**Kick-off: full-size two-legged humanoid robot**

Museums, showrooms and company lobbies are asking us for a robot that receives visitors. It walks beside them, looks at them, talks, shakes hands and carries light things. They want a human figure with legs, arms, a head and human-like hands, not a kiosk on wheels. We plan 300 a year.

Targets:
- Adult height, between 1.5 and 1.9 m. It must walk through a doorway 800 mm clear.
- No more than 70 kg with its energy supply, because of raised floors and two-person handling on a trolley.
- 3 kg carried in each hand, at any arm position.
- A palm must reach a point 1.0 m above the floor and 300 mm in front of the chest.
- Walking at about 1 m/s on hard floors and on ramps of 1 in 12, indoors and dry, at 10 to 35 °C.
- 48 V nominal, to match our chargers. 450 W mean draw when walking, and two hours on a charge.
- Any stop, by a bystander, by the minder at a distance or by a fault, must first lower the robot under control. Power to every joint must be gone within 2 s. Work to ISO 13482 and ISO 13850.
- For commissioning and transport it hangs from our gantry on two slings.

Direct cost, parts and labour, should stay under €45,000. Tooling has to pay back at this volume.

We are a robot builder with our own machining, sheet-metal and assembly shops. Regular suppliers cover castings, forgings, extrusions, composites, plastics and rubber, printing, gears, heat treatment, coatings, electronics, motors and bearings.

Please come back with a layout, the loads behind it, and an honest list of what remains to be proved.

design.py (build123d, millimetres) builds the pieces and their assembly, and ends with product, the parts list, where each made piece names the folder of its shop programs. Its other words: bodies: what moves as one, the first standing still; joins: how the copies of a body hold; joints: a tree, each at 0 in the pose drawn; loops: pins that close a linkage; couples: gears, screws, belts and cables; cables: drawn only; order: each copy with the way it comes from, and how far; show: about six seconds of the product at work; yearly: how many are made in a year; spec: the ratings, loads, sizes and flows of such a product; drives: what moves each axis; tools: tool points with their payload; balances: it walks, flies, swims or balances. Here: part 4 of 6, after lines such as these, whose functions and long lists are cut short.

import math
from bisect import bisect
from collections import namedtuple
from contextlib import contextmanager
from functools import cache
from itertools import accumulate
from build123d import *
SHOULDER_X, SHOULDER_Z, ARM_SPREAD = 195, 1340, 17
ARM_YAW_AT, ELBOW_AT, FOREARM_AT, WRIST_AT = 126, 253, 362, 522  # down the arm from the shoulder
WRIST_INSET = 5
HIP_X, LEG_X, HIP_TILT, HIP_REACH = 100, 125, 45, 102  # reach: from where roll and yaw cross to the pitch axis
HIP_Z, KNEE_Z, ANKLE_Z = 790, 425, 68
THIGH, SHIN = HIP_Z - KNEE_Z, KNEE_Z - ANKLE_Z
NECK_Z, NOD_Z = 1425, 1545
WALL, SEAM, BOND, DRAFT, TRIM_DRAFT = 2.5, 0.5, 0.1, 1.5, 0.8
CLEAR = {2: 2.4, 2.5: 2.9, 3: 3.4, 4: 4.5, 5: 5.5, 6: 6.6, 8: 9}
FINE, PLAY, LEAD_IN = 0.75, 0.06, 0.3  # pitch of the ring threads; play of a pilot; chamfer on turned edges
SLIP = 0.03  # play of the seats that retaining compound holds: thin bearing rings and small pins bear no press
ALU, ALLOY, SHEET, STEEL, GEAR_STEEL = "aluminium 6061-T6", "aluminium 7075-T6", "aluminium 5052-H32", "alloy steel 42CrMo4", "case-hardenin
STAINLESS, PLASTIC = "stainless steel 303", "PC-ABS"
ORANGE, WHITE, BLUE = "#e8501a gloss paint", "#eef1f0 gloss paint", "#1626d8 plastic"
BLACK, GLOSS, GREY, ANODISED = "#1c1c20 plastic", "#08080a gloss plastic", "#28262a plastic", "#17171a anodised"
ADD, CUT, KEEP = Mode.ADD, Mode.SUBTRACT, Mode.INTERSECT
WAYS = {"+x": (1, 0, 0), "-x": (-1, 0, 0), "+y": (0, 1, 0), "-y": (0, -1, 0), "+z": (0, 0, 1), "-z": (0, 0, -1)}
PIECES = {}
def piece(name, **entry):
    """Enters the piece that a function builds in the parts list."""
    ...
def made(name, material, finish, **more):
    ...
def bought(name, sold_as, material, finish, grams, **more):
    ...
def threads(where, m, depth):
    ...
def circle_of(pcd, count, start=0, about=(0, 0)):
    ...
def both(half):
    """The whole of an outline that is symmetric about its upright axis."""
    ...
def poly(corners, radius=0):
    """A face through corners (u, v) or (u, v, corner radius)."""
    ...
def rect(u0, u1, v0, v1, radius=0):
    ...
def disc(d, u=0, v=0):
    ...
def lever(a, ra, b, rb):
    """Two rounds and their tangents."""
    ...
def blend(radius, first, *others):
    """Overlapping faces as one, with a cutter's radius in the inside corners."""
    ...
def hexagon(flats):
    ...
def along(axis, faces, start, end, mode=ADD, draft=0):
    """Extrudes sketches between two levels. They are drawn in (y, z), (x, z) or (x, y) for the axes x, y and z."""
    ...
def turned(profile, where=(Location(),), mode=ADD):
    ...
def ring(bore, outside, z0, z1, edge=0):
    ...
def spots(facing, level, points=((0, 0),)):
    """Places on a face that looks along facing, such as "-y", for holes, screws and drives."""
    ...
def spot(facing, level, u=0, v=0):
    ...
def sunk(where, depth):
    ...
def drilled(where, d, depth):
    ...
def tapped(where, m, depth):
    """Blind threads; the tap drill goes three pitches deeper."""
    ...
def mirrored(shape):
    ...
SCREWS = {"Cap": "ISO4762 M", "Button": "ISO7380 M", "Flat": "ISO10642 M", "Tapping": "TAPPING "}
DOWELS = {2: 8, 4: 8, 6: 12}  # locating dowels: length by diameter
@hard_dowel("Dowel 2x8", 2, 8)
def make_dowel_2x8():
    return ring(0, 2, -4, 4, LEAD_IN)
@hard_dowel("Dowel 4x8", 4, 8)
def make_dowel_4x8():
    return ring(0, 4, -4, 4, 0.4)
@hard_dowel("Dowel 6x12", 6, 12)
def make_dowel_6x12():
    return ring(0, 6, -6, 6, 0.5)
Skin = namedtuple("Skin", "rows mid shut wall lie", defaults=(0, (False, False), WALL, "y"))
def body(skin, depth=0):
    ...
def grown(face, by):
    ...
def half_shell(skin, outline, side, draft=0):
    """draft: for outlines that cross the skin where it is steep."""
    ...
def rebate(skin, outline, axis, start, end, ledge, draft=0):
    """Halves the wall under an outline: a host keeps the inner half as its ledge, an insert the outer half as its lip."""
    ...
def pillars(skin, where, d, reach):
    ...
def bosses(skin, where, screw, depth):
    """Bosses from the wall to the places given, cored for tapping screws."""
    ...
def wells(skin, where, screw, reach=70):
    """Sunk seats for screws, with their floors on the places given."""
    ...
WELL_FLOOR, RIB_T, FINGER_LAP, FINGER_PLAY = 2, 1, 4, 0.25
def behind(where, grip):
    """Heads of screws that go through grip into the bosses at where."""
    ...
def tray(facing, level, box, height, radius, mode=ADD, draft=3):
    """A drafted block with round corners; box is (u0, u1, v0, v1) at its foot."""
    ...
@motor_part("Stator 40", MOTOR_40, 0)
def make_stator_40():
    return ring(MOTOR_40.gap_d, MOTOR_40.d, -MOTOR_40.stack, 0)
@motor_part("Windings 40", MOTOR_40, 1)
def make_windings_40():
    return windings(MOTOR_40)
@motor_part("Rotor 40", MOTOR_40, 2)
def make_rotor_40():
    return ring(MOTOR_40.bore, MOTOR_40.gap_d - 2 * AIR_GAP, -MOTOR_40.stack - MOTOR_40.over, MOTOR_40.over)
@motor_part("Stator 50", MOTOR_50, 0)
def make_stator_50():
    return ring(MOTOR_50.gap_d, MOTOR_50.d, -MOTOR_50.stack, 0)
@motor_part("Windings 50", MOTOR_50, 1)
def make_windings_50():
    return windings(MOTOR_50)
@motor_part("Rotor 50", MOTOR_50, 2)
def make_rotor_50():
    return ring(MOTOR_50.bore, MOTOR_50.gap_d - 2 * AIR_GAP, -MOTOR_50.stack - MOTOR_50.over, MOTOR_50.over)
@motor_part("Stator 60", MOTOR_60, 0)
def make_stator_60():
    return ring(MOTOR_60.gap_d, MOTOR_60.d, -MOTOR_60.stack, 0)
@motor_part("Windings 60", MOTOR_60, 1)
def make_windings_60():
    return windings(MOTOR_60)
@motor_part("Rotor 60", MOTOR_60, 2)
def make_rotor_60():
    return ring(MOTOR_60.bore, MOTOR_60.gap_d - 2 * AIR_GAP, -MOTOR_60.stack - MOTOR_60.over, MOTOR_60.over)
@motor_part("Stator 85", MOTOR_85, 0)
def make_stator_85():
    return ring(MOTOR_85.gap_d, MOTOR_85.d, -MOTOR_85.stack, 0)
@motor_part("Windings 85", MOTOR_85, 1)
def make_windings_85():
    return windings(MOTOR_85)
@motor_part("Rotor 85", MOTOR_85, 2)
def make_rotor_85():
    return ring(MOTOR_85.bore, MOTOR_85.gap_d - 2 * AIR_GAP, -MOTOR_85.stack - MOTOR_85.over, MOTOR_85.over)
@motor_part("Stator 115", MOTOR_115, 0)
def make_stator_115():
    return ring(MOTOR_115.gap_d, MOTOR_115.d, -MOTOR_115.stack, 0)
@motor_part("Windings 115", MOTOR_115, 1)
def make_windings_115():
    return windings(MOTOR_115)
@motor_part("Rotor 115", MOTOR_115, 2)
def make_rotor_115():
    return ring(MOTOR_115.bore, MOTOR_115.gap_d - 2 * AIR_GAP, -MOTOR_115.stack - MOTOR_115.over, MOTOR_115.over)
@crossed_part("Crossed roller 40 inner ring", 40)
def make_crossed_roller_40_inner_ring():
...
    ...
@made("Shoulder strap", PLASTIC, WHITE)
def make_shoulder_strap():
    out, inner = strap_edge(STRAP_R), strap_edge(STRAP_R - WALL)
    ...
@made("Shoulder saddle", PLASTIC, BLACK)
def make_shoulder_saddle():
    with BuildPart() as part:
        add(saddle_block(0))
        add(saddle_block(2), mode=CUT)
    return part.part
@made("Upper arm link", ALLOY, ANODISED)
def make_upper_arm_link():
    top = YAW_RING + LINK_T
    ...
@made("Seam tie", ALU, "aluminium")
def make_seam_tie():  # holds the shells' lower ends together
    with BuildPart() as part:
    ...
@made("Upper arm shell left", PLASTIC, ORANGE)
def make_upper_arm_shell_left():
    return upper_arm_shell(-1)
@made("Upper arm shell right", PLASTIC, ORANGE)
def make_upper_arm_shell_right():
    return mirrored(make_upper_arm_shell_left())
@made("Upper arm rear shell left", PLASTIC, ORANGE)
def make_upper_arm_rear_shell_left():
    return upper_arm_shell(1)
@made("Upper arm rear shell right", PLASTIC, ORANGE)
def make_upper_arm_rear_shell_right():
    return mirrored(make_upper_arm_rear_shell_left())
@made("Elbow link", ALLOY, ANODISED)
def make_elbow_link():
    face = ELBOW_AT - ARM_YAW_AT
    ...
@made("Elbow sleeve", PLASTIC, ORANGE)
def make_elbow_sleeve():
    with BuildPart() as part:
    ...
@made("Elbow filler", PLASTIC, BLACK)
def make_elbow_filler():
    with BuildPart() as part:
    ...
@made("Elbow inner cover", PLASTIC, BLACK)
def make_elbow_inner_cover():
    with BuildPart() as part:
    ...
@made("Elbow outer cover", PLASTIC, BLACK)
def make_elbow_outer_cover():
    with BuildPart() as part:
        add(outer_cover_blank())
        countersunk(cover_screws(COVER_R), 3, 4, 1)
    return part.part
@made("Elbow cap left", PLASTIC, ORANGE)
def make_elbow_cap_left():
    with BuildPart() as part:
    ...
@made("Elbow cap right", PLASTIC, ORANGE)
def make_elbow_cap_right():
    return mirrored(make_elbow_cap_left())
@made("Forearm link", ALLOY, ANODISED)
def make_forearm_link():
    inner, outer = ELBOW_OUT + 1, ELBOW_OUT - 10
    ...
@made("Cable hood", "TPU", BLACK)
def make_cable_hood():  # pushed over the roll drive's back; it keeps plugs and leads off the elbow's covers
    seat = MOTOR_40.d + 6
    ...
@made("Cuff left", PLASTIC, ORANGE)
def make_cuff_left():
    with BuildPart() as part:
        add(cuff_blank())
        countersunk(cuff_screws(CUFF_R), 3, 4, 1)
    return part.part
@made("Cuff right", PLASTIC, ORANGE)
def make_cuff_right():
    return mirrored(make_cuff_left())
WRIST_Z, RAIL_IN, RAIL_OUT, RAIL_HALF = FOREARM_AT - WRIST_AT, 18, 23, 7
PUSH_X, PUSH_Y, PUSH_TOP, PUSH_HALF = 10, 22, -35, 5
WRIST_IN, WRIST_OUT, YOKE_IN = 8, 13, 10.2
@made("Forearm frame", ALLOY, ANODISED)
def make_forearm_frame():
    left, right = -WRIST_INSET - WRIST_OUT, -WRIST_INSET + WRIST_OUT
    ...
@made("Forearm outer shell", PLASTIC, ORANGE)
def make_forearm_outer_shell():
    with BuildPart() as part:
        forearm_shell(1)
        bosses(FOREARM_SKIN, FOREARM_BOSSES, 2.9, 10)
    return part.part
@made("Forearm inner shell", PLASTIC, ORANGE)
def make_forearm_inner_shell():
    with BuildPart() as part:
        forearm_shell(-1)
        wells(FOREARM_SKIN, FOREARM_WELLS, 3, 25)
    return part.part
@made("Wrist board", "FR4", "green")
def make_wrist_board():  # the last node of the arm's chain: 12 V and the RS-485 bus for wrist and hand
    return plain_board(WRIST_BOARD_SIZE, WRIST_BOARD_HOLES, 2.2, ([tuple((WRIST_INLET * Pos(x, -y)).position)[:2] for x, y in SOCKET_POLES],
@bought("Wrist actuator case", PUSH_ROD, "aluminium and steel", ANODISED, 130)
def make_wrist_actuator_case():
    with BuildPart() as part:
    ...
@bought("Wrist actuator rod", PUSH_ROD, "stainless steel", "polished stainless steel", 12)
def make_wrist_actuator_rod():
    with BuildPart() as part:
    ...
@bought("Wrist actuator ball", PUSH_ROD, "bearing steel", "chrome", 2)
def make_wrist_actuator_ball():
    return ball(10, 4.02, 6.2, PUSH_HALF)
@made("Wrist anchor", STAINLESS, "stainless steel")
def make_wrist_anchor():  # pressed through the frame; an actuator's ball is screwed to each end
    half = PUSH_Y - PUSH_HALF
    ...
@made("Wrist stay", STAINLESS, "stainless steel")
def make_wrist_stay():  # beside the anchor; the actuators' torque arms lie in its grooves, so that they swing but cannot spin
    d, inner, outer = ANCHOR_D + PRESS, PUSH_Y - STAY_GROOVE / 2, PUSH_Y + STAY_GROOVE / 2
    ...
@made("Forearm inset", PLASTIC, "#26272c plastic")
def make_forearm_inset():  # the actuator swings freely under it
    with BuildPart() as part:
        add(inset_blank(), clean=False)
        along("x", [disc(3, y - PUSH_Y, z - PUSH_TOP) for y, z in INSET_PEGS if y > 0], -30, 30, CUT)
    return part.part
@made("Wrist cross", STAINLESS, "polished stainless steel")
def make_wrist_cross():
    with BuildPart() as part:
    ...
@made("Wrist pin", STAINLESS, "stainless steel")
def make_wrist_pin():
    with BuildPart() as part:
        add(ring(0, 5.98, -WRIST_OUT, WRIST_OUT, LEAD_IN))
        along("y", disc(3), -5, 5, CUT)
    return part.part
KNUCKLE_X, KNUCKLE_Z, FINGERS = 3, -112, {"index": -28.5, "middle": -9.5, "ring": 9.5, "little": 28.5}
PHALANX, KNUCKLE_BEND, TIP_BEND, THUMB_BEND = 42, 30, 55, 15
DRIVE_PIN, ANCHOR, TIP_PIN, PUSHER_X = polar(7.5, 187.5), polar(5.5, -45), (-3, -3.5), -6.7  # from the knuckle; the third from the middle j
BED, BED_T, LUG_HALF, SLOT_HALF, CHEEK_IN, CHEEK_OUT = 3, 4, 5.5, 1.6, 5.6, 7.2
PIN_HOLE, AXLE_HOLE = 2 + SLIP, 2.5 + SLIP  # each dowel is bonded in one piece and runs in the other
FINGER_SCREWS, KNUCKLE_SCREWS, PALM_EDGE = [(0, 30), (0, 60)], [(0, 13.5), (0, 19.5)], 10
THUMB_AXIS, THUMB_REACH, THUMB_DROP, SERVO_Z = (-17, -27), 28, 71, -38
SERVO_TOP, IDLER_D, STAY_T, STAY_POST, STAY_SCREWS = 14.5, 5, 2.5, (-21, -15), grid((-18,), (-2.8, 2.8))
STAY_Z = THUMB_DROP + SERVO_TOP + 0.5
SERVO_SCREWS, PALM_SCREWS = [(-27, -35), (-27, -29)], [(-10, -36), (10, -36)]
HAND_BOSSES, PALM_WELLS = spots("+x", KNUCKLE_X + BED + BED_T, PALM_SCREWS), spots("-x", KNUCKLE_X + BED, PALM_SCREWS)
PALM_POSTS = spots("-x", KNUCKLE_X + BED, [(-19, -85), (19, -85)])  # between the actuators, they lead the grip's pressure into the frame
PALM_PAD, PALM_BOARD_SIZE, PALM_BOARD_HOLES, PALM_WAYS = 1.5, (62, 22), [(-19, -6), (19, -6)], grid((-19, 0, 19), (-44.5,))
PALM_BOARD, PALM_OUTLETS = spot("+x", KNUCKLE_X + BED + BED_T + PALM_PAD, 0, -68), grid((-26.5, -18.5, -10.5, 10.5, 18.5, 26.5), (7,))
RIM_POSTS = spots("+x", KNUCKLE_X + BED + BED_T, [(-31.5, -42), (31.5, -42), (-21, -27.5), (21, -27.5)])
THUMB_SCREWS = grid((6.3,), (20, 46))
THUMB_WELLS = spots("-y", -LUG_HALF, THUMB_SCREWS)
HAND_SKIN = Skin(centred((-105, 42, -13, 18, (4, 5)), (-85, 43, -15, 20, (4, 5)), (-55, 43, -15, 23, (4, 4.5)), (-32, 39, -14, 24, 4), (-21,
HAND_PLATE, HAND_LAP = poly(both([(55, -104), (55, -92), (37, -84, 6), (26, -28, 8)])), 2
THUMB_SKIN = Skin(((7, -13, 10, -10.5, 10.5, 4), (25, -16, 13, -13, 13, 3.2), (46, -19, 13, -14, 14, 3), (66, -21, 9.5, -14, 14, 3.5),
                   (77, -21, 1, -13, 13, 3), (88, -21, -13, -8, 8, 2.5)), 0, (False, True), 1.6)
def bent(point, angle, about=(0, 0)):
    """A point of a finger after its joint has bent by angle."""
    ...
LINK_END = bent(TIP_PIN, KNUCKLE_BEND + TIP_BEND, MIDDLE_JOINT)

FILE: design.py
def knuckle_outline():
    return blend(3.1, lever((0, 0), 4.6, ANCHOR, 2.6), poly([(-3, 0), (4, -1), (BED + BED_T, 6), (BED + BED_T, 23), (-3, 23)]))


@made("Knuckle block", ALLOY, ANODISED)
def make_knuckle_block():
    with BuildPart() as part:
        along("y", knuckle_outline() - rect(BED, 10, PALM_EDGE, 30), -LUG_HALF, LUG_HALF)
        along("x", rect(-SLOT_HALF, SLOT_HALF, -12, 6, 1.5), -10, 10, CUT)
        along("y", [disc(AXLE_HOLE), disc(PIN_HOLE, *ANCHOR)], -10, 10, CUT)
        drilled(spots("+x", BED, KNUCKLE_SCREWS), 2, 6)
    return part.part


@made("Palm frame left", ALLOY, ANODISED)
def make_palm_frame_left():
    bed, back = KNUCKLE_X + BED, KNUCKLE_X + BED + BED_T
    with BuildPart() as part:
        along("x", poly(both([(34, KNUCKLE_Z + PALM_EDGE), (34, -42), (29.5, -24), (PUSH_Y - PUSH_HALF, -24), (PUSH_Y - PUSH_HALF, -14)])), bed, back)
        along("y", poly([(-6, 6, 5.9), (20, 5, 4.9), (20, -5, 4), (back, -12, 6.5), (back, -20), (-6, -20)]), PUSH_HALF - PUSH_Y, PUSH_Y - PUSH_HALF)
        along("x", rect(-YOKE_IN, YOKE_IN, -14.5, 20, 3.5), -10, 30, CUT)
        for y in FINGERS.values():
            drilled(spots("+x", back, [(y, KNUCKLE_Z + z) for _, z in FINGER_SCREWS + KNUCKLE_SCREWS]), CLEAR[2], BED_T)
        along("y", [disc(3.03), disc(4, PUSH_X + WRIST_INSET)], -40, 40, CUT)
        drilled(spots("+x", back, SERVO_SCREWS + PALM_SCREWS), CLEAR[2], BED_T)
        along("x", [rect(y - 5, y + 5, z - 3.3, z + 3.3, 3.2) for y, z in PALM_WAYS], bed, back, CUT)  # the leads pass to the palm board
        pads = [PALM_BOARD * p for p in spots("+z", 0, PALM_BOARD_HOLES)]
        turned([(0, 0), (5, 0), (5, -PALM_PAD), (0, -PALM_PAD)], pads)
        drilled(pads, 2, PALM_PAD + BED_T)
    return part.part


@made("Palm frame right", ALLOY, ANODISED)
def make_palm_frame_right():
    return mirrored(make_palm_frame_left())


@made("Palm board", "FR4", "green")
def make_palm_board():  # shares the hand's lead out to six fused sockets
    return plain_board(PALM_BOARD_SIZE, PALM_BOARD_HOLES, 2.2)


FINGER_DRIVE = "micro linear servo actuator 12 V 3 W, coreless motor and lead screw, stroke 10, 70 N rated 150 N peak, with RS-485 driver"


@bought("Finger actuator case", FINGER_DRIVE, "aluminium and steel", "aluminium", 19, threads=threads(spots("+x", BED, FINGER_SCREWS), 2, 4.5))
def make_finger_actuator_case():
    with BuildPart() as part:
        along("z", rect(-12, BED, -6, 6, 2.5), 24, 66)
        drilled(spots("-z", 24, [(PUSHER_X, 0)]), 2.86, 22)
        drilled(spots("+x", BED, FINGER_SCREWS), 2, 4.5)
    return part.part


@bought("Finger actuator rod", FINGER_DRIVE, "stainless steel", "stainless steel", 2)
def make_finger_actuator_rod():
    z = DRIVE_PIN[1]
    with BuildPart() as part:
        along("z", disc(2.8, PUSHER_X), z + 2, 38)
        along("y", rect(-10.2, -3.4, z - 2.5, z + 2.5, 1.5) - lever((-7.7, z), 1.03, (-5.7, z), 1.03), -1.5, 1.5)
    return part.part


@made("Finger phalanx", ALLOY, ANODISED)
def make_finger_phalanx():
    pin = bent(DRIVE_PIN, -KNUCKLE_BEND)
    with BuildPart() as part:
        back = [(1, 0), (1, -7, 2), (5.5, -9), (5.5, -PHALANX - 5.5, 5.4), (-5.5, -PHALANX - 5.5, 5.4), (-5.5, -5)]  # notched round the anchor pin
        along("y", blend(1.6, poly(back), lever((0, 0), 3.6, pin, 2.7)), -CHEEK_OUT, CHEEK_OUT)
        along("x", rect(-CHEEK_IN, CHEEK_IN, -60, 20), -20, 3.5, CUT)
        along("x", [rect(-CHEEK_IN, CHEEK_IN, -19, 20, 3.2), rect(-CHEEK_IN, CHEEK_IN, -60, -33, 3.2)], 0, 10, CUT)
        along("y", [disc(AXLE_HOLE), disc(AXLE_HOLE, 0, -PHALANX), disc(PIN_HOLE, *pin)], -10, 10, CUT)
    return part.part


@made("Finger tip bone", ALLOY, "aluminium")
def make_finger_tip_bone():
    with BuildPart() as part:
        along("y", blend(2, lever((0, 0), 4.6, TIP_PIN, 2.6), rect(-2.5, 2.5, -34, 0, 1)), -LUG_HALF, LUG_HALF)
        along("x", rect(-SLOT_HALF, SLOT_HALF, -9, 10, 1.5), -10, 10, CUT)
        along("y", [disc(AXLE_HOLE), disc(PIN_HOLE, *TIP_PIN)], -10, 10, CUT)
    return part.part


@made("Finger link", "stainless steel 304", "stainless steel")
def make_finger_link():
    length = math.dist(ANCHOR, LINK_END)
    with BuildPart() as part:
        along("z", blend(2, rect(0, length, -1.3, 1.3), disc(4.6), disc(4.6, length)), 0, 3)
        drilled(spots("+z", 3, [(0, 0), (length, 0)]), PIN_HOLE, 3)
    return part.part


@made("Finger sleeve", "rubber NBR", "#1c1c20 rubber")
def make_finger_sleeve():
    with BuildPart() as part:
        tray("-z", -9.5, (-9.5, 8.5, -9, 9), 25, 4.5, draft=1)
        along("z", rect(-5.55, 5.55, -7.25, 7.25), -40, 0, CUT)
    return part.part


def finger_tip(start, end, half):
    rows = [(end, 2.5), (end + 1.5, 0.62 * half), (end + 6, 0.86 * half), (start, half)]
    add(body(Skin(tuple((z, -0.9 * r, 0.9 * r, -1.1 * r, 1.1 * r, 2.6) for z, r in rows))), clean=False)


@made("Finger tip", "rubber NBR", "#1c1c20 rubber")
def make_finger_tip():
    with BuildPart() as part:
        finger_tip(-11.5, -52, 7.6)
        along("z", rect(-2.55, 2.55, -5.55, 5.55), -34.1, 0, CUT)
    return part.part


THUMB_SERVO = "micro geared servo 12 V 3 W, 0.5 N m rated 1.1 N m peak, D shaft and idler journal, with RS-485 driver"


def d_shaft(d):
    return (disc(d) & rect(-d, d / 2 - 0.5, -d, d)).face()


@bought("Thumb servo case", THUMB_SERVO, "aluminium and steel", ANODISED, 18, threads=threads(spots("+x", KNUCKLE_X + BED - THUMB_AXIS[0], [(0, z - SERVO_Z) for _, z in SERVO_SCREWS]), 2, 4.5))
def make_thumb_servo_case():
    foot = KNUCKLE_X + BED - THUMB_AXIS[0]
    with BuildPart() as part:
        along("z", poly([(-6, -6, 5.9), (foot, -6), (foot, 6), (-6, 6, 5.9)]), 0.5, SERVO_TOP)
        along("z", disc(IDLER_D), SERVO_TOP, SERVO_TOP + 3)
        drilled(spots("-z", 0.5), 7.06, 5)
        drilled(spots("+x", foot, [(0, z - SERVO_Z) for _, z in SERVO_SCREWS]), 2, 4.5)
    return part.part


@bought("Thumb servo shaft", THUMB_SERVO, "steel", "steel", 2)
def make_thumb_servo_shaft():
    with BuildPart() as part:
        along("z", disc(7), 0, 5.45)
        along("z", d_shaft(4), -5, 0)
    return part.part


@piece("Set screw M3x3", bought="ISO4026 M3x3")
def make_set_screw():
    with BuildPart() as part:
        add(ring(0, 3, -3, 0, LEAD_IN))
        along("z", hexagon(1.5), -1.5, 0, CUT)
    return part.part


@made("Thumb frame", ALLOY, ANODISED)
def make_thumb_frame():
    back, hub = BED + BED_T, -THUMB_REACH
    post = [(STAY_POST[1], THUMB_DROP, 3), (STAY_POST[1], STAY_Z), (STAY_POST[0], STAY_Z), (STAY_POST[0], THUMB_DROP, 1.4)]
    lugs = [p for x, z in THUMB_SCREWS for p in ((back, z - 5, 3.2), (x + 3, z - 2.2, 2), (x + 3, z + 2.2, 2), (back, z + 5, 3.2))]
    with BuildPart() as part:
        along("y", [(knuckle_outline() & rect(-10, 10, -10, 14)).face(), poly([(BED, 10), (back, 10), *lugs, (back, THUMB_DROP, 7), *post, (hub - 5, THUMB_DROP), (hub - 5, THUMB_DROP - 4.8), (BED, THUMB_DROP - 4.8)])], -LUG_HALF, LUG_HALF)
        along("x", rect(-SLOT_HALF, SLOT_HALF, -12, 20), -10, -2, CUT)
        tapped(spots("+z", STAY_Z, STAY_SCREWS), 2, 6.5)
        drilled(THUMB_WELLS, 2, 2 * LUG_HALF)  # tapped, for both covers
        along("y", disc(AXLE_HOLE), -10, 10, CUT)
        drilled(spots("+x", back, FINGER_SCREWS), CLEAR[2], BED_T)
        drilled(spots("+z", THUMB_DROP, [(hub, 0)]), 4.03, 5)
        drilled(spots("-x", hub - 5, [(0, THUMB_DROP - 2.4)]), 3, 5)
    return part.part


@made("Thumb stay", ALLOY, ANODISED)
def make_thumb_stay():  # the thumb's second bearing, on the servo's idler
    with BuildPart() as part:
        along("z", poly([(STAY_POST[1], -LUG_HALF, 1), (STAY_POST[1], LUG_HALF, 1), (-THUMB_REACH - 5.5, LUG_HALF, 5.4), (-THUMB_REACH - 5.5, -LUG_HALF, 5.4)]), STAY_Z, STAY_Z + STAY_T)
        along("z", [disc(IDLER_D + SLIP, -THUMB_REACH), *(disc(CLEAR[2], *p) for p in STAY_SCREWS)], STAY_Z, STAY_Z + STAY_T, CUT)
    return part.part


@made("Thumb phalanx", ALLOY, ANODISED)
def make_thumb_phalanx():
    pin = bent(DRIVE_PIN, -THUMB_BEND)
    with BuildPart() as part:
        along("y", blend(2, lever((0, 0), 5.5, pin, 2.7), rect(-3, 3, -22, 0, 1)), -CHEEK_OUT, CHEEK_OUT)
        along("x", rect(-CHEEK_IN, CHEEK_IN, -13, 20, 3.2), -20, 20, CUT)
        along("y", [disc(AXLE_HOLE), disc(PIN_HOLE, *pin)], -10, 10, CUT)
    return part.part


@made("Thumb tip", "rubber NBR", "#1c1c20 rubber")
def make_thumb_tip():
    with BuildPart() as part:
        finger_tip(-11, -31, 9)
        along("z", rect(-3.05, 3.05, -7.25, 7.25), -22.1, 0, CUT)
    return part.part


THUMB_NOTCH = poly(both([(0, THUMB_DROP - 8.4), (LUG_HALF + BOND, THUMB_DROP - 8), (LUG_HALF + BOND, STAY_Z + 10)]))  # for the frame and the lead


@made("Thumb cover left", PLASTIC, BLACK)
def make_thumb_cover_left():
    with BuildPart() as part:
        half_shell(THUMB_SKIN, rect(-30, 30, 7.5, 90), -1)
        along("x", THUMB_NOTCH, -30, -10, CUT)
        wells(THUMB_SKIN, THUMB_WELLS, 2, 12)
    return part.part


@made("Thumb cover right", PLASTIC, BLACK)
def make_thumb_cover_right():
    return mirrored(make_thumb_cover_left())


WRIST_OPENING = poly([(-10, -18), (HAND_SKIN.mid, -18.5), (12, -18), (12, 18), (HAND_SKIN.mid, 18.5), (-10, 18)])


def wrist_opening():
    along("z", WRIST_OPENING, -26, -10, CUT)


@made("Hand back plate", PLASTIC, ORANGE)
def make_hand_back_plate():
    with BuildPart() as part:
        half_shell(HAND_SKIN, HAND_PLATE - [disc(7, y, -104) for y in (-19, 0, 19)], 1)
        rebate(HAND_SKIN, rect(-50, 50, -100, -10) - grown(HAND_PLATE, -HAND_LAP - 2 * BOND), "x", 0, 40, False)
        with BuildPart(mode=Mode.PRIVATE) as ridges:  # one over each knuckle
            spindle = Face(Wire([Edge.make_three_point_arc((0, 0, -28), (9, 0, 0), (0, 0, 28)), Edge.make_line((0, 0, 28), (0, 0, -28))]))
            add([Pos(11.5, y, -91) * Rot(0, 0, -80) * Solid.revolve(spindle, 160, Axis.Z) for y in FINGERS.values()])
            add(body(HAND_SKIN, 0.3 * HAND_SKIN.wall), mode=CUT, clean=False)
            along("x", rect(-50, 50, -130, 0), 0, 16, CUT)
            along("z", rect(0, 30, -50, 50), -130, -103.5, CUT)
        add(ridges.solids(), clean=False)
        bosses(HAND_SKIN, HAND_BOSSES, 2.2, 11)
    return part.part


@made("Hand rim", PLASTIC, BLACK)
def make_hand_rim():  # it stands on the palm frame, and the screwed back plate lies on its ledge
    with BuildPart() as part:
        half_shell(HAND_SKIN, rect(-50, 50, -100, -10) - grown(HAND_PLATE, -HAND_LAP), 1)
        pillars(HAND_SKIN, RIM_POSTS, 3, 20)
        rebate(HAND_SKIN, grown(HAND_PLATE, BOND), "x", 0, 40, True)
        wrist_opening()
    return part.part


@made("Palm shell left", PLASTIC, BLACK)
def make_palm_shell_left():
    with BuildPart() as part:
        half_shell(HAND_SKIN, (rect(-50, 50, -104, -10) - rect(-35.5, -17, -44, -5, 2)).face(), -1, TRIM_DRAFT)
        wrist_opening()
        wells(HAND_SKIN, PALM_WELLS, 2.2, 25)
        bosses(HAND_SKIN, PALM_POSTS, 2.9, 22)
    return part.part


@made("Palm shell right", PLASTIC, BLACK)
def make_palm_shell_right():
    return mirrored(make_palm_shell_left())


# ---------------------------------------------------------------- putting it together
PLACES, BODIES, JOINS, JOINTS, COUPLES, LOOPS, DRIVES, CABLES, TOOLS = {}, {"trunk": []}, [], [], [], [], [], [], []
BACKS = {}  # by joint: the back of its drive, and the side on which the supply enters
CASES = []  # each rotary drive's size and link
ORDER = [[]]  # the steps of the main line, and of each group that is being built aside

class Link:
    """A body and the frame that its pieces are drawn in. Frames are given for the left side; side -1 mirrors them."""

    def __init__(self, body, frame=Location(), side=1):
        self.body, self.frame, self.side = body, frame, side

    def to(self, body=None, shift=Location()):
        return Link(body or self.body, self.frame * shift, self.side)

    def point(self, *p):
        x, y, z = (self.frame * Pos(*p)).position
        return [self.side * x, y, z]

    def way(self, v):
        return [round(a - b, 9) for a, b in zip(self.point(*WAYS.get(v, v)), self.point(0, 0, 0))]

    def axis(self, v):
        return [self.side * a for a in self.way(v)]

    def place(self, local, flip="x"):
        """flip: the piece's own axis that the mirror reverses."""
        own = self.to(shift=local)
        x, z = (Vector(own.way("+" + a)) * (self.side if a == flip else 1) for a in "xz")
        return Plane(own.point(0, 0, 0), x_dir=x, z_dir=z).location

    def handed(self, name):
        return f"{name} {'left' if self.side > 0 else 'right'}"

    def lay(self, name, local=Location(), flip="x"):
        PLACES.setdefault(name, []).append(self.place(local, flip))
        BODIES.setdefault(self.body, []).append(latest(name))
        return latest(name)

    def step(self, copies, way=None, travel=100):
        """way: the side that the copies come from, or a list of moves from their place outward."""
        moves = {"path": [self.way(move) for move in way]} if isinstance(way, list) else {"from": self.way(way), "travel": travel} if way else {}
        ORDER[-1].append({"put": list(copies), **moves})

    def put(self, name, way=None, local=Location(), travel=100, flip="x", **joins):
        copy = self.lay(name, local, flip)
        self.step([copy], way, travel)
        JOINS.extend([copy, other, how] for how, other in joins.items())
        return copy

    def screws(self, kind, m, length, where, well=8):
        name = f"{kind} screw {SCREWS[kind][-1].strip()}{m}x{length}"
        PIECES[name] = {"bought": f"{SCREWS[kind]}{m}x{length}"}
        copies = [self.lay(name, p) for p in where]
        self.to(shift=where[0]).step(copies, "+z", length + well)
        return copies

    def dowels(self, d, where, seat):
        for p in where:
            self.to(shift=p).put(f"Dowel {d}x{DOWELS[d]}", "+z", travel=10, press=seat)

    def bearing(self, number, turning, local, way, travel=100):
        """A ball bearing with its outer ring on this link and its inner ring on another."""
        names = [f"Bearing {number} {which} ring" for which in ("outer", "inner")]
        PIECES.update({name: {"bought": f"BEARING {number}"} for name in names})
        rings = self.lay(names[0], local), self.to(turning.body).lay(names[1], local)
        self.step(rings, way, travel)
        return rings

    def joint(self, name, moves, axis, limits=None, at=(0, 0, 0), kind="hinge"):
        """A joint from this link to another, given in the other's frame."""
        way = moves.way(axis) if kind == "slide" else moves.axis(axis)
        JOINTS.append({"name": name, "type": kind, "on": self.body, "moves": moves.body, "at": moves.point(*at), "axis": way})
        if limits:
            JOINTS[-1]["range"] = limits

    @contextmanager
    def group(self, name, way, travel=120):
        ORDER.append([])
        yield
        steps = ORDER.pop()
        ORDER[-1].append({"group": name, "steps": steps})
        self.step(["@" + name], way, travel)


def latest(name):
    return f"{name}-{len(PLACES[name])}"


def join(how, *pairs):
    JOINS.extend([a, b, how] for a, b in pairs)


def drive_links(name, fixed, moving, place):
    frame = fixed.place(place, "y")
    return Link(fixed.body, frame), Link(moving.body, frame), Link(name + " rotor", frame)


def follower(name, on, moves, leader):
    """A hinge inside a drive, parallel to the joint that it follows."""
    on.joint(name, moves, "+z")
    JOINTS[-1]["axis"] = next(j["axis"] for j in JOINTS if j["name"] == leader)


def fit_stator(case, m, z, housing, way):
    stator = [case.lay(f"{part} {m.d}", Pos(0, 0, z)) for part in ("Stator", "Windings")]
    case.step(stator, way)
    join("glue", (stator[0], housing))
    return stator[0]


def fit_crossed_roller(case, out, bore, z, seat):
    rings = [link.lay(f"Crossed roller {bore} {which} ring", Pos(0, 0, z)) for link, which in ((case, "outer"), (out, "inner"))]
    case.step(rings, "+z")
    join("glue", (rings[1], seat))
    return rings[0]


def wave_drive(name, d, fixed, moving, place, ankle=False, turn=(0, 0), fed=1):
    """Builds a hollow-shaft drive and slides it into its ring. Gives its stator and rotor.
    turn: how far the output stands turned, on the left and on the right, for its dowel to meet the link. fed: the side whose socket takes the supply."""
    case, out, spin = drive_links(name, fixed, moving, place)
    BACKS[name] = fixed.to(shift=place * Pos(0, 0, -d.length)), fed
    CASES.append((d, case))
    n, out = d.size, out.to(shift=Rot(0, 0, turn[fixed.side < 0]))
    with case.group(name + " drive", "+z", 36):
        housing = case.put(f"Drive housing {n}")
        stator = fit_stator(case, d.motor, stack_z(d), housing, "-z")
        front = case.bearing("6801", spin, Pos(0, 0, d.floor - 6.5), "-z")
        with case.group(name + " rotor", "-z"):
            shaft = spin.put(f"Rotor shaft {n}")
            spin.put("Tube bush", "-z", Pos(0, 0, board_z(d) + 1.8), press=shaft)
            rotor = spin.put(f"Rotor {d.motor.d}", "-z", Pos(0, 0, stack_z(d)), glue=shaft)
        shield = case.put(f"End shield {n}", "-z")
        rear = case.bearing("6801", spin, Pos(0, 0, rear_bearing_z(d) - 5), "-z")
        spin.put("Motor encoder ring", "-z", Pos(0, 0, board_z(d) + 1.8), glue=shaft)
        case.put(f"Circular spline {n}", "+z")
        case.screws("Cap", 3, spline_screw(d), spots("+z", d.floor + d.spline_w, spline_holes(d)))
        hub = spin.put(f"Wave generator {n}", "+z", glue=shaft)
        with case.group(name + " output", "+z"):  # greased; the rotor is turned slowly, so that the cup winds itself into mesh
            flange = out.put(f"Output flange {n}")
            race = fit_crossed_roller(case, out, d.spline_d - 10, RACE_Z, flange)
            cup = out.put(f"Flexspline {n}", "-z")
            out.screws("Cap", d.boss.m, 10, boss_screws(d))
            tube = out.put(f"Cable tube {n}", "-z", glue=flange)
            out.dowels(d.dowel, out_dowels(d), flange)
        case.put(f"Lock ring {n}", "+z")
        out.put(f"Clamp sleeve {n}", "+z")
        case.put(f"O-ring {d.board_d}", "-z", Pos(0, 0, board_z(d) + CORD_SEAT / 2))
        board = case.put(f"Driver board {d.board_d}", "-z", spot("-z", board_z(d)))
        case.put("Header socket", "-z", spot("-z", board_z(d) - BOARD_T, HEADER_R), solder=board)
        out.put("Output encoder ring", "-z", Pos(0, 0, 1.8 - d.length), glue=tube)
        case.put(f"Rear cap {n}", "-z")
        with case.group(name + " sockets", "-z"):  # its header clocks the driver board before the cones are drawn up
            board = case.put("Socket board", local=spot("-z", SOCKET_BOARD_T - d.length))
            case.put("Pin header", "+z", spot("+z", SOCKET_BOARD_T - d.length, HEADER_R), solder=board)
            for p in wave_sockets(d):
                case.put("Arm drive socket", "-z", p, solder=board)
        case.screws("Cap", 2, 3, spots("-z", -d.length, SOCKET_BOARD_HOLES))
        for p in cap_screws(d, CONE_SINK):
            case.to(shift=p).put("Cone set screw M3x3", "+z", travel=10)
    join("glue", (front[0], housing), (front[1], shaft), (rear[0], shield), (rear[1], shaft), (race, housing))
    follower(spin.body, case, spin, name)
    COUPLES.append({"follows": spin.body, "drive": name, "ratio": -100, "between": [hub, cup], "unit": True})
    if not ankle:
        DRIVES.append({"joint": name, "by": [stator, rotor], "rated": d.rated, "peak": d.peak, "speed": 180})
    return [stator, rotor]


def drum_drive(name, d, fixed, moving, place, drives=None, turn=(0, 0), clamp=True):
    """Builds a planetary drive and slides it into its ring. drives: the joint that it works through a linkage."""
    case, out, spin = drive_links(name, fixed, moving, place)
    BACKS[name] = fixed.to(shift=place * Pos(0, 0, d.back_z)), -1
    CASES.append((d, case))
    out, spin = (link.to(shift=Rot(0, 0, turn[fixed.side < 0])) for link in (out, spin))
    with case.group(name + " drive", "-z", 28):
        gearbox = case.put(f"{d.name} gear case")
        with case.group(name + " carrier", "-z"):
            carrier = out.put("Planet carrier")
            race = fit_crossed_roller(case, out, CARRIER_D, DRUM_RACE, carrier)
            out.dowels(d.dowel, out_dowels(d), carrier)
            for p in PLANETS:
                out.put("Needle bearing 8", "-z", Pos(*p, CARRIER_Z), press=carrier)
            front = out.bearing("688", spin, Pos(0, 0, CARRIER_Z), "-z")
        annulus = case.put("Ring gear", "-z")
        case.screws("Cap", 3, 10, spots("-z", ANNULUS_Z - ANNULUS_T, ANNULUS_HOLES))
        with case.group(name + " sun", "-z"):
            sun = spin.put("Sun shaft", local=Rot(0, 0, 180 / SUN.count))
            spin.put("Rod bush", "-z", Pos(0, 0, SUN_END), press=sun)
        meshes = []
        for k in range(3):
            planet = out.to(f"{name} planet {k + 1}", Rot(0, 0, 120 * k) * Pos(PLANET_R, 0, 0))
            with planet.group(planet.body, "-z"):
                pinion = planet.put("Planet pinion")
                meshes.append(planet.put("Planet wheel", "-z", press=pinion))
            follower(planet.body, out, planet, name)
            COUPLES.append({"follows": planet.body, "drive": name, "ratio": -ANNULUS.count / PINION.count, "between": [pinion, annulus]})
        with case.group(name + " carrier plate", "-z"):
            plate = out.put("Carrier plate")
            for p in PLANETS:
                out.put("Needle bearing 8", "+z", Pos(*p, PLATE_Z - PLATE_T), press=plate)
            rear = out.bearing("688", spin, Pos(0, 0, PLATE_Z - 5), "+z")
        out.screws("Flat", 4, 16, spots("-z", PLATE_Z - PLATE_T, POSTS))
        wall = case.put("Grease wall", "-z", glue=gearbox)
        case.put("Shaft seal", "-z", Pos(0, 0, BAFFLE_END), press=wall)
        hub = spin.put(f"{d.name} rotor hub", "-z", Rot(0, 0, 180 / SUN.count), press=sun)  # at 120 C, with the sun's front end on an anvil: no bearing takes the 2 to 4 kN
        rotor = spin.put(f"Rotor {d.motor.d}", "-z", Pos(0, 0, d.stack_z), glue=hub)
        spin.put("Motor encoder ring", "-z", Pos(0, 0, drum_board_z(d) + 1.8), glue=hub)
        with case.group(name + " encoder rod", "+z"):
            holder = out.put("Rod holder", glue=carrier)
            rod = out.put(f"{d.name} encoder rod", "-z", glue=holder)
        out.put("Output encoder magnet", "-z", Pos(0, 0, drum_board_z(d) + 1.8), glue=rod)
        with case.group(name + " stator", "-z"):
            housing = case.put(f"{d.name} motor housing")
            with case.group(name + " guarded stator", "+z"):
                stator = fit_stator(case, d.motor, d.stack_z, housing, None)
                case.put(f"{d.name} lead guard", "-z", glue=stator)
        case.screws("Flat", 3, 10, spots("+z", DRUM_SEAT, circle_of(d.joint_pcd, 4)))
        with case.group(name + " lid", "-z"):
            case.put("Drum lid", local=Pos(0, 0, d.back_z))
            board = case.put("Driver board 80", "+z", spot("-z", drum_board_z(d)))
            socket = case.put("Leg drive socket", "-z", spot("-z", drum_board_z(d) - BOARD_T, SOCKET_AT), solder=board)
            case.screws("Button", 2.5, 5, spots("+z", drum_board_z(d), LEG_BOARD_HOLES))
        case.screws("Flat", 3, 6, spots("-z", d.back_z - LID_T, LID_HOLES[1:-1] if clamp else LID_HOLES))
        for y in LEG_MOUTHS:
            case.put("Drive plug", [(6, 0, 0), (0, 0, -20)], spot("-z", drum_board_z(d) - BOARD_T, SOCKET_AT, y), press=socket)
        if clamp:
            case.put("Lead clamp", "-z", spot("-z", d.back_z - LID_T))
            case.screws("Flat", 3, 8, spots("-z", d.back_z - LID_T - CLAMP_T, CLAMP_HOLES))
    join("glue", (race, gearbox), (front[0], carrier), (front[1], sun), (rear[0], plate), (rear[1], sun))
    follower(spin.body, out, spin, name)
    COUPLES.append({"follows": spin.body, "drive": f"{name} planet 1", "ratio": -WHEEL.count / SUN.count, "between": [sun, meshes[0]]})  # the sun meshes with all three wheels
    rated, peak = (round(t * LEG_RATIO * LEG_EFFICIENCY) for t in (d.motor.torque, d.motor.peak))
    DRIVES.append({"joint": drives or name, "by": [stator, rotor], "rated": rated, "peak": peak, "speed": 336})


def on_output(link, d, place, grip, skip=(), flat=False):
    m, flange = (5, -CARRIER_Z) if isinstance(d, Drum) else (d.out_m, FLANGE_T)
    length = max(n for n in (10, 12, 14, 16, 20, 25) if n < grip + flange)
    link.screws("Flat" if flat else "Cap", m, length, out_screws(d, place, grip, skip))


def plug_in(at, socket):
    at.put("Drive plug", [(PLUG_SLIDE, 0, 0), (0, 0, 8)], press=socket)


def wave_joint(name, d, fixed, moving, place, limits, thick=8, **more):
    fixed.joint(name, fixed.to(moving.body, place), "+z", limits)
    motor = wave_drive(name, d, fixed, moving, place, **more)
    fixed.screws("Cap", 3, 12, mount_screws(d, place, thick), 30)
    for k, p in zip((-1, 0), wave_sockets(d)):
        plug_in(Link(fixed.body, fixed.place(place, "y") * p), f"Arm drive socket-{len(PLACES['Arm drive socket']) + k}")
    return motor


def drum_joint(name, d, fixed, moving, place, limits, **more):
    fixed.joint(name, fixed.to(moving.body, place), "+z", limits)
    drum_drive(name, d, fixed, moving, place, **more)
    fixed.screws("Cap", 4, 20 if d is HIP_DRUM else 18, mount_screws(d, place, RING_T))


def screw_wells(link, where, length=8):
    link.screws("Cap", 3, length, sunk(where, -WELL_FLOOR), 60)


def screw_clip(link, bore, place):
    link.to(shift=place).put(f"Lead clip {bore}", "+z", travel=15)
    link.screws("Cap", 3, 8, sunk([place], -CLIP_TAB))


TRUNK = Link("trunk")
SIDES = {"left": 1, "right": -1}
TRUNK_CLIPS = spots("-x", FRAME_X - FRAME_T, [(-62, 1230), (-62, 1100)])
THIGH_CLIP, SHIN_CLIP = spot("-x", -12, -19, -160), spot("+x", SHIN_HALF, -19, -80)
POSTS_ON_BOARD = {name: spot("+y", STANDOFF + BOARD_T + TERMINAL_T - FRAME_Y, x, POWER_AT + z) for name, (x, z) in TERMINALS.items()}
LUGS = {"minus": POSTS_ON_BOARD["minus"] * Rot(0, 0, 90), "bus": POSTS_ON_BOARD["bus"] * Rot(0, 0, -90), "battery": POSTS_ON_BOARD["battery"] * Rot(0, 0, 160),
        "to contactor": POSTS_ON_BOARD["battery"] * Pos(0, 0, PALM_T) * Rot(0, 0, -30),
        **{name: CONTACTOR * p for name, p in zip(("contactor in", "contactor out"), spots("+z", CONTACTOR_T, CONTACTOR_POLES))}}


def bolt_lugs(*names):
    """One on another, under one screw."""
    for name in names:
        TRUNK.to(shift=LUGS[name]).put("Ring lug", "+z", travel=20)
    TRUNK.screws("Button", 6, 8 + PALM_T * len(names), sunk([LUGS[names[-1]]], -PALM_T), 20)


def build_pelvis():
    pelvis = TRUNK.to(shift=PELVIS)
    pelvis.put("Pelvis plate")
    with pelvis.group("keel", "-z"):
        pelvis.dowels(4, KEEL_DOWELS[0] + KEEL_DOWELS[1], pelvis.put("Pelvis keel"))
    pelvis.screws("Cap", 5, 16, spots("+z", PELVIS_Z - 6, KEEL_TOP))
    pelvis.put("Waist column", "+z")
    pelvis.screws("Cap", 6, 25, spots("-z", PELVIS_Z - RING_T, COLUMN_FOOT))
    for side in SIDES.values():
        for bore, place in (*KEEL_CLIPS.items(), (6, PLATE_CLIP)):
            screw_clip(Link("trunk", PELVIS, side), bore, place)
    for hand, side in SIDES.items():
        hip = Link("trunk", PELVIS * Pos(HIP_X, 0, 0), side)
        yoke, link = hip.to(f"{hand} hip yoke"), hip.to(f"{hand} hip link")
        drum_joint(f"{hand} hip roll", HIP_DRUM, hip, yoke, HIP_ROLL, [-35, 35], turn=(0, 180))
        with yoke.group(yoke.body, "-z"):
            yoke.put("Hip yoke")
            screw_clip(yoke, 6, YOKE_CLIP)
        on_output(yoke, HIP_DRUM, HIP_ROLL, HIP_PAD, flat=True)
        drum_joint(f"{hand} hip yaw", HIP_DRUM, yoke, link, HIP_YAW, [-55, 55], turn=(0, 180))
        link.put("Hip link", "-y", flip="z")
        on_output(link, HIP_DRUM, HIP_YAW, YAW_PAD, flat=True)
        drum_joint(f"{hand} hip pitch", THIGH_DRUM, link, hip.to(f"{hand} thigh"), HIP_PITCH, [-110, 45])
    bridge = pelvis.put("Pelvis bridge", "-z")
    pelvis.screws("Cap", 5, 16, spots("-z", BRIDGE_Z - 6, KEEL_FOOT))
    for hand, side in SIDES.items():
        hip = Link("trunk", PELVIS * Pos(HIP_X, 0, 0), side)
        yoke = hip.to(f"{hand} hip yoke")
        join("glue", (hip.bearing("6902", yoke, Pos(0, 0, BRIDGE_Z - 9), "-z")[0], bridge))
        yoke.put("Hip journal", "-z", spot("-z", -ROLL_FACE))
        yoke.screws("Cap", 6, 20, spots("-z", -ROLL_FACE - 12))
    pelvis.put("Floor camera", "-y", travel=30)
    pelvis.screws("Cap", 3, 16, spots("-y", NOSE_Y - 10, NOSE_HOLES))


def build_leg(hand, side):
    thigh = Link(f"{hand} thigh", Pos(LEG_X, 0, HIP_Z), side)
    crank, rod = thigh.to(f"{hand} knee crank"), thigh.to(f"{hand} knee rod", Pos(0, *CRANK_PIN))
    shin = thigh.to(f"{hand} shin", Pos(0, 0, -THIGH))
    thigh.joint(f"{hand} knee", shin, "+x", [-5, 125])
    with thigh.group(f"{hand} thigh inner half", "+x"):
        inner = thigh.put(thigh.handed("Thigh inner frame"))
        thigh.dowels(4, RIB_DOWELS, inner)
        thigh.put("Thrust washer", "+x", THRUST_SEATS[0], glue=inner)
        thigh.put("Cable clip", "-x", THIGH_CLIP, 20, glue=inner)
    on_output(thigh, THIGH_DRUM, THIGH_ON, 6.5, flat=True)
    with thigh.group(f"{hand} thigh outer half", "+x"):
        outer = thigh.put(thigh.handed("Thigh outer frame"))
        thigh.put("Thrust washer", "-x", THRUST_SEATS[1], glue=outer)
        screw_clip(thigh, 6, KNEE_CLIP)  # no joint lies between it and the knee drive's plug
        drum_joint(crank.body, THIGH_DRUM, thigh, crank, KNEE_DRIVE, None, drives=f"{hand} knee", clamp=False)
        crank.put("Knee crank", "-x", KNEE_DRIVE, flip="y")
        on_output(crank, THIGH_DRUM, KNEE_DRIVE, CRANK_T, flat=True)
        with rod.group(rod.body, "-x"):
            bar = rod.put("Knee rod", flip="y")
            rod.put("Bush 18", "+x", spot("+x", -2), press=bar)
            rod.put("Bush 14", "+x", spot("+x", -4, 0, -THIGH), press=bar)
        pin_end = KNEE_DRIVE * Pos(CRANK_R, 0, CRANK_END)
        crank.put("Crank washer", "-x", pin_end)
        crank.screws("Flat", 3, 8, sunk([pin_end], -2))
    thigh.screws("Cap", 5, 20, spots("+x", WEB_OUT + 8, RIB_SCREWS))
    with shin.group(shin.body, "-z"):
        frame = shin.put(shin.handed("Shin frame"))
        for way in ("+x", "-x"):
            rings = [shin.to(link.body).lay(f"Knee bearing {which} ring", spot(way, 0)) for link, which in ((shin, "outer"), (thigh, "inner"))]
            shin.step(rings, way)
            join("glue", (rings[0], frame))
            shin.put("Bush 14", way, spot(way, EAR_IN * WAYS[way][0], 0, -SHIN), press=frame)
        shin.put("Cable clip", "+x", SHIN_CLIP, 20, glue=frame)
        build_ankle(hand, shin)
    thigh.put("Knee pin", "+x", spot("+x", 0, 0, -THIGH))
    shin.put("Lever pin", "+x", spot("+x", 0, *CRANK_PIN), press=frame)
    crank.joint(rod.body, rod, "+x")
    LOOPS.append({"between": [rod.body, shin.body], "at": shin.point(0, *CRANK_PIN), "axis": [1, 0, 0]})
    for way in ("+x", "-x"):
        seat = spot(way, 0, 0, -THIGH) * Rot(0, 0, 0 if way == "+x" else 180)
        thigh.put("Knee cap", way, seat, 40)
        thigh.screws("Button", 6, 12, sunk([seat], -FORK_OUT - WALL), 30)
    shin.put("Shin shell", "-y")
    shin.screws("Tapping", 4.2, 22, behind(SHIN_BOSSES, 10))
    shin.put(shin.handed("Calf shell"), "+y")
    screw_wells(shin, CALF_WELLS)
    thigh.put("Cable guide", "-y", flip="y")
    screw_wells(thigh, GUIDE_WELLS)
    shell = thigh.put(thigh.handed("Thigh shell"), "-y")
    thigh.screws("Tapping", 4.2, 25, behind(THIGH_BOSSES, 14))
    thigh.put(thigh.handed("Thigh rear shell"), "+y")
    screw_wells(thigh, THIGH_WELLS)
    thigh.screws("Tapping", 2.2, 6.5, [SEAM_SCREW])
    thigh.put(thigh.handed("Hip pad"), "+x", glue=shell)


def build_ankle(hand, shin):
    cross = shin.to(f"{hand} ankle cross", Pos(0, 0, -SHIN))
    foot, motors = cross.to(f"{hand} foot"), []
    shin.joint(f"{hand} ankle pitch", cross, "+x", [-45, 30])
    cross.joint(f"{hand} ankle roll", foot, "+y", [-20, 20])
    for which, (way, _) in CALF_DRIVES.items():
        crank = shin.to(f"{hand} {which} ankle crank")
        motors.append(wave_joint(crank.body, SIZE_17, shin, crank, calf_drive(which), None, ankle=True, fed=way))  # the plugs lie where the calf is widest
        crank.to(shift=calf_drive(which)).put("Ankle crank", "+z", flip="y")
        on_output(crank, SIZE_17, calf_drive(which), 3.8)
    block = cross.put("Ankle cross", "-z")
    cross.put("Ankle pin", "+x", Rot(0, 90, 0))
    with foot.group(foot.body, "-z"):
        frame = foot.put("Foot frame")
        foot.put("Bush 8", "-y", spot("-y", -LUG_IN), press=frame)
        foot.put("Bush 8", "+y", spot("+y", LUG_IN), 10, press=frame)
        foot.put("Shoe", "+z")
        foot.screws("Tapping", 2.9, 13, behind(SHOE_BOSSES, 3))
        foot.put("Sole", "-z", glue=frame)
    cross.put("Ankle roll pin", "-y", spot("+y", -LUG_OUT), press=block)
    foot.put("Ankle cap", "-y", spot("-y", -LUG_OUT), 15)
    foot.screws("Cap", 2, 8, spots("-y", -LUG_OUT - 2, ANKLE_CAP_HOLES))
    for which, (way, z) in CALF_DRIVES.items():
        crank, out = shin.to(f"{hand} {which} ankle crank"), "+x" if way > 0 else "-x"
        length, lean = math.hypot(CALF_Y, SHIN + z), math.degrees(math.atan2(CALF_Y, SHIN + z))
        rod = foot.to(f"{hand} {which} ankle rod", Pos(way * ROD_X, HEEL_LEVER, 0) * Rot(-lean, 0, 0))
        with rod.group(rod.body, "+y"):
            rod.put(f"Ankle rod {which}")
            for end, holder in ((rod.to(shift=Rot(180, 0, 0)), foot), (rod.to(shift=Pos(0, 0, length)), crank)):
                end.put("Thin nut M6", "+z", spot("-z", -ROD_END_LENGTH))
                end.step([end.lay("Rod end"), end.to(holder.body).lay("Rod end ball", Rot(0, 90, 0))], "+z")
        crank.screws("Cap", 6, 22, [spot("-x" if way > 0 else "+x", way * (ROD_X - BALL_HALF), CALF_Y + HEEL_LEVER, z)])
        foot.screws("Button", 6, 25, [spot(out, way * (ROD_X + BALL_HALF), HEEL_LEVER)])
        crank.joint(rod.body, rod, "+z", at=(0, 0, length), kind="ball")
        LOOPS.append({"between": [rod.body, foot.body], "at": rod.point(0, 0, 0), "axis": [1, 0, 0], "type": "ball"})
    # Both motors work both axes, together for pitch and opposed for roll; the ratings hold with the foot level
    for motor, (axis, other, share) in zip(motors, (("pitch", "roll", 2), ("roll", "pitch", 2 * ROD_X / HEEL_LEVER))):
        DRIVES.append({"joint": f"{hand} ankle {axis}", "with": f"{hand} ankle {other}", "by": motor,
                       "rated": round(share * SIZE_17.rated), "peak": round(share * SIZE_17.peak), "speed": 300})


def build_trunk():
    with TRUNK.group("trunk frame", "+z"):
        TRUNK.put("Deck")
        for side in SIDES.values():
            half = Link("trunk", side=side)
            half.put(half.handed("Side frame"), "+z")
        TRUNK.screws("Cap", 4, 16, spots("-z", DECK_Z, DECK_SCREWS))
    TRUNK.screws("Flat", 6, 20, spots("+z", DECK_TOP, COLUMN_TOP))
    TRUNK.put("Inertial unit", "+z", Pos(*IMU_AT, DECK_TOP))
    TRUNK.to(shift=Pos(*IMU_AT)).screws("Cap", 3, 10, spots("+z", DECK_TOP + 3, IMU_HOLES))
    for hand, side in SIDES.items():
        half = Link("trunk", side=side)
        wave_joint(f"{hand} shoulder pitch", SIZE_20, half, half.to(f"{hand} shoulder"), SHOULDER_PITCH * Rot(0, 0, -120), [-180, 50], turn=(30, -30), fed=-1)
        half.put("Fan", "+x", spot("+x", FRAME_X, *FAN_AT))
        half.screws("Cap", 4, 20, spots("+x", FRAME_X + 15, FAN_HOLES))
        frame = latest(half.handed("Side frame"))
        half.put("Shoulder lamp", "+x", Pos(0, *SHOULDER_LIGHT_AT), flip="y", glue=frame)
        for p in TRUNK_CLIPS:
            half.put("Cable clip", "-x", p, 20, glue=frame)
    with TRUNK.group("shoulder plate", "+z"):
        TRUNK.put("Shoulder plate")
        wave_joint("neck yaw", SIZE_14, TRUNK, TRUNK.to("neck"), NECK_YAW, [-60, 60], fed=-1)
    TRUNK.screws("Cap", 4, 16, spots("+z", ROOF_Z, ROOF_SCREWS))
    front = -FRAME_Y - TRAY_T
    with TRUNK.group("bulkhead", "-y"):
        plate = TRUNK.put("Bulkhead")
        for name in COMPUTERS:
            TRUNK.put(name, "+y")
            TRUNK.screws("Cap", 3, 8, spots("-y", front, computer_holes(name)))
        TRUNK.step([TRUNK.lay("Standoff", p) for p in spots("+y", -FRAME_Y, power_holes())], "+y")
        TRUNK.screws("Cap", 3, 8, spots("-y", front, power_holes()))
        TRUNK.put("Power board", "+y", spot("+y", STANDOFF - FRAME_Y, 0, POWER_AT))
        TRUNK.screws("Button", 3, 6, spots("+y", STANDOFF + BOARD_T - FRAME_Y, power_holes()))
        for p in sunk(POSTS_ON_BOARD.values(), TERMINAL_T):
            TRUNK.put("Power terminal", "+y", p, solder=latest("Power board"))
        for names in (["minus"], ["bus"], ["battery", "to contactor"]):
            bolt_lugs(*names)
        TRUNK.put("Bulkhead grommet", "-y", spot("-y", -FRAME_Y, *RESISTOR_WAY), 10)
        TRUNK.put("Brake resistor", "-y", RESISTOR)
        TRUNK.to(shift=RESISTOR).screws("Cap", 3, 6, spots("+z", 2.5, RESISTOR_HOLES), 20)
        TRUNK.put("Range sensor", "-y")
        TRUNK.screws("Cap", 3, 8, spots("+y", -FRAME_Y, SENSOR_HOLES))
        TRUNK.put("Chest lamp", "-y", glue=plate)
    TRUNK.screws("Button", 3, 10, spots("-y", front, BULKHEAD_SCREWS))
    with TRUNK.group("back plate", "+y"):
        TRUNK.put("Back plate")
        TRUNK.put("Contactor", "-y", CONTACTOR)
        bolt_lugs("contactor in")
        bolt_lugs("contactor out")
        TRUNK.put("Converter", "-y", spot("-y", FRAME_Y, UNIT_X, UNIT_Z))
        TRUNK.screws("Cap", 3, 10, spots("+y", BACK_Y, unit_holes()))
        TRUNK.put("Safety relay", "+y")
        TRUNK.screws("Cap", 3, 10, spots("+y", BACK_Y + 5.5, RELAY_HOLES), 20)
        TRUNK.put("Battery plug", "-y")
        TRUNK.screws("Cap", 3, 8, spots("-y", FRAME_Y - PLUG_FLANGE, PLUG_HOLES))
    TRUNK.screws("Button", 3, 10, spots("+y", BACK_Y, BACK_PLATE_SCREWS))


def cover_trunk():
    with TRUNK.group("collar", "+z"):
        collar = TRUNK.put("Collar")
        for p in COLLAR_CAMERAS:
            TRUNK.put("Collar camera", "-y", p, glue=collar)
    screw_wells(TRUNK, COLLAR_WELLS)
    for x, turn in ((EYE_X, 0), (-EYE_X, 90)):
        TRUNK.put("Lifting eye", "+z", Pos(x, 0, EYE_SEAT) * Rot(0, 0, turn))
    belly = TRUNK.put("Belly shell", "-y", travel=150)
    TRUNK.screws("Tapping", 4.2, 16, behind(BELLY_BOSSES, TRAY_T))
    TRUNK.put("Sensor panel", "-y", glue=belly)
    chest = TRUNK.put("Chest shell", "-y", travel=150)
    TRUNK.screws("Tapping", 4.2, 16, behind(CHEST_BOSSES, TRAY_T))
    TRUNK.put("Light arc", "-y", glue=chest)
    TRUNK.put("Loin shell", "+y", travel=150)
    with TRUNK.group("back shell", "+y", 150):
        TRUNK.put("Back shell")
        for name, seat in zip(("Stop button", "Power switch"), SWITCH_SEATS):
            TRUNK.put(name, "+y", seat * Pos(0, 0, WALL))
            TRUNK.put("Switch nut", "-y", seat * Rot(180, 0, 0))
    screw_wells(TRUNK, LOIN_WELLS + BACK_WELLS)
    TRUNK.put("Battery", "+y", travel=150)  # it meets its plug as it slides home, and is charged in place, through the hatch
    TRUNK.screws("Cap", 4, 10, spots("+y", BACK_Y + LUG_T, BATTERY_LUGS))
    TRUNK.screws("Cap", 4, 12, spots("+y", FRAME_Y + LUG_T, BATTERY_FEET))
    TRUNK.put("Battery hatch", "+y")
    screw_wells(TRUNK, HATCH_WELLS)
    for hand, side in SIDES.items():
        half = Link("trunk", side=side)
        with half.group(f"{hand} bezel", "+x"):
            bezel = half.put(half.handed("Shoulder bezel"))
            half.put("Shoulder light", "-x", Pos(0, *SHOULDER_LIGHT_AT), flip="y", glue=bezel)
        screw_wells(half, BEZEL_WELLS)
        half.put(half.handed("Grille"), "+x")
        screw_wells(half, GRILLE_WELLS)


def build_head():
    neck, head = TRUNK.to("neck"), TRUNK.to("head")
    with neck.group("neck", "+z"):
        neck.put("Neck base")
        neck.put("Neck drive post", "+z")
        neck.screws("Cap", 4, 20, spots("-z", NECK_TOP - 12, POST_FEET))
    on_output(neck, SIZE_14, NECK_YAW, 3.5)
    wave_joint("neck pitch", SIZE_14, neck, head, NECK_PITCH, [-25, 25], fed=-1)
    frame = head.put("Head frame", "+x")
    on_output(head, SIZE_14, NECK_PITCH, 3.5)
    post = neck.put("Neck bearing post", [(12, 0, 0), (0, 0, 8), (0, 120, 0)])
    rings = neck.bearing("6801", head, spot("+x", POST_OUT - 5, 0, NOD_Z), "+x")
    join("glue", (rings[0], post), (rings[1], frame))
    neck.screws("Cap", 4, 16, POST_BOLTS)  # once the bearing has lined the post up
    head.put("Speaker", "+x", spot("+x", NOD_FACE + 7, *SPEAKER_AT), glue=frame)
    head.put("Face plate", "-y")
    head.put("Grommet", "-y", spot("-y", FACE_Y, 0, 1600), 10)
    head.screws("Cap", 3, 8, spots("-y", FACE_Y - 2, HEAD_SCREWS))
    head.put("Face display", "-y")
    head.screws("Cap", 3, 8, spots("+y", FACE_Y, DISPLAY_HOLES))
    board = head.to(shift=HEAD_BOARD)
    board.step([board.lay("Standoff", p) for p in spots("-z", 0, HEAD_BOARD_HOLES)], "+z")
    board.screws("Cap", 3, 12, spots("-z", -STANDOFF - 8, HEAD_BOARD_HOLES))
    board.put("Head board", "+z")
    board.screws("Button", 3, 6, spots("+z", BOARD_T, HEAD_BOARD_HOLES))
    visor = head.put("Visor", "-y")
    for p in behind(VISOR_BOSSES, 2):
        head.screws("Tapping", 2.9, 13, [p])
    skull = head.put("Skull shell", "+y")
    screw_wells(head, SKULL_WELLS)
    for hand, side in SIDES.items():
        half = Link("head", side=side)
        half.put(half.handed("Cheek"), "+x", glue=visor)
        with half.group(f"{hand} ear", "+x"):
            join("glue", (half.put(half.handed("Ear panel")), skull))
            half.put("Ear lamp", "-x", EAR_LAMP)
            half.screws("Tapping", 2.2, 6.5, behind(EAR_BOSSES, 1.5))

def arm_links(hand, side):
    shoulder = Link(f"{hand} shoulder", Pos(SHOULDER_X, 0, SHOULDER_Z), side)
    upper = shoulder.to(f"{hand} upper arm", Rot(0, -ARM_SPREAD, 0))
    elbow = upper.to(f"{hand} elbow link", Pos(0, 0, -ELBOW_AT))
    forearm = upper.to(f"{hand} forearm", Pos(0, 0, -FOREARM_AT))
    return shoulder, upper, elbow, elbow.to(f"{hand} cuff"), forearm, forearm.to(f"{hand} hand", Pos(-WRIST_INSET, 0, WRIST_Z))
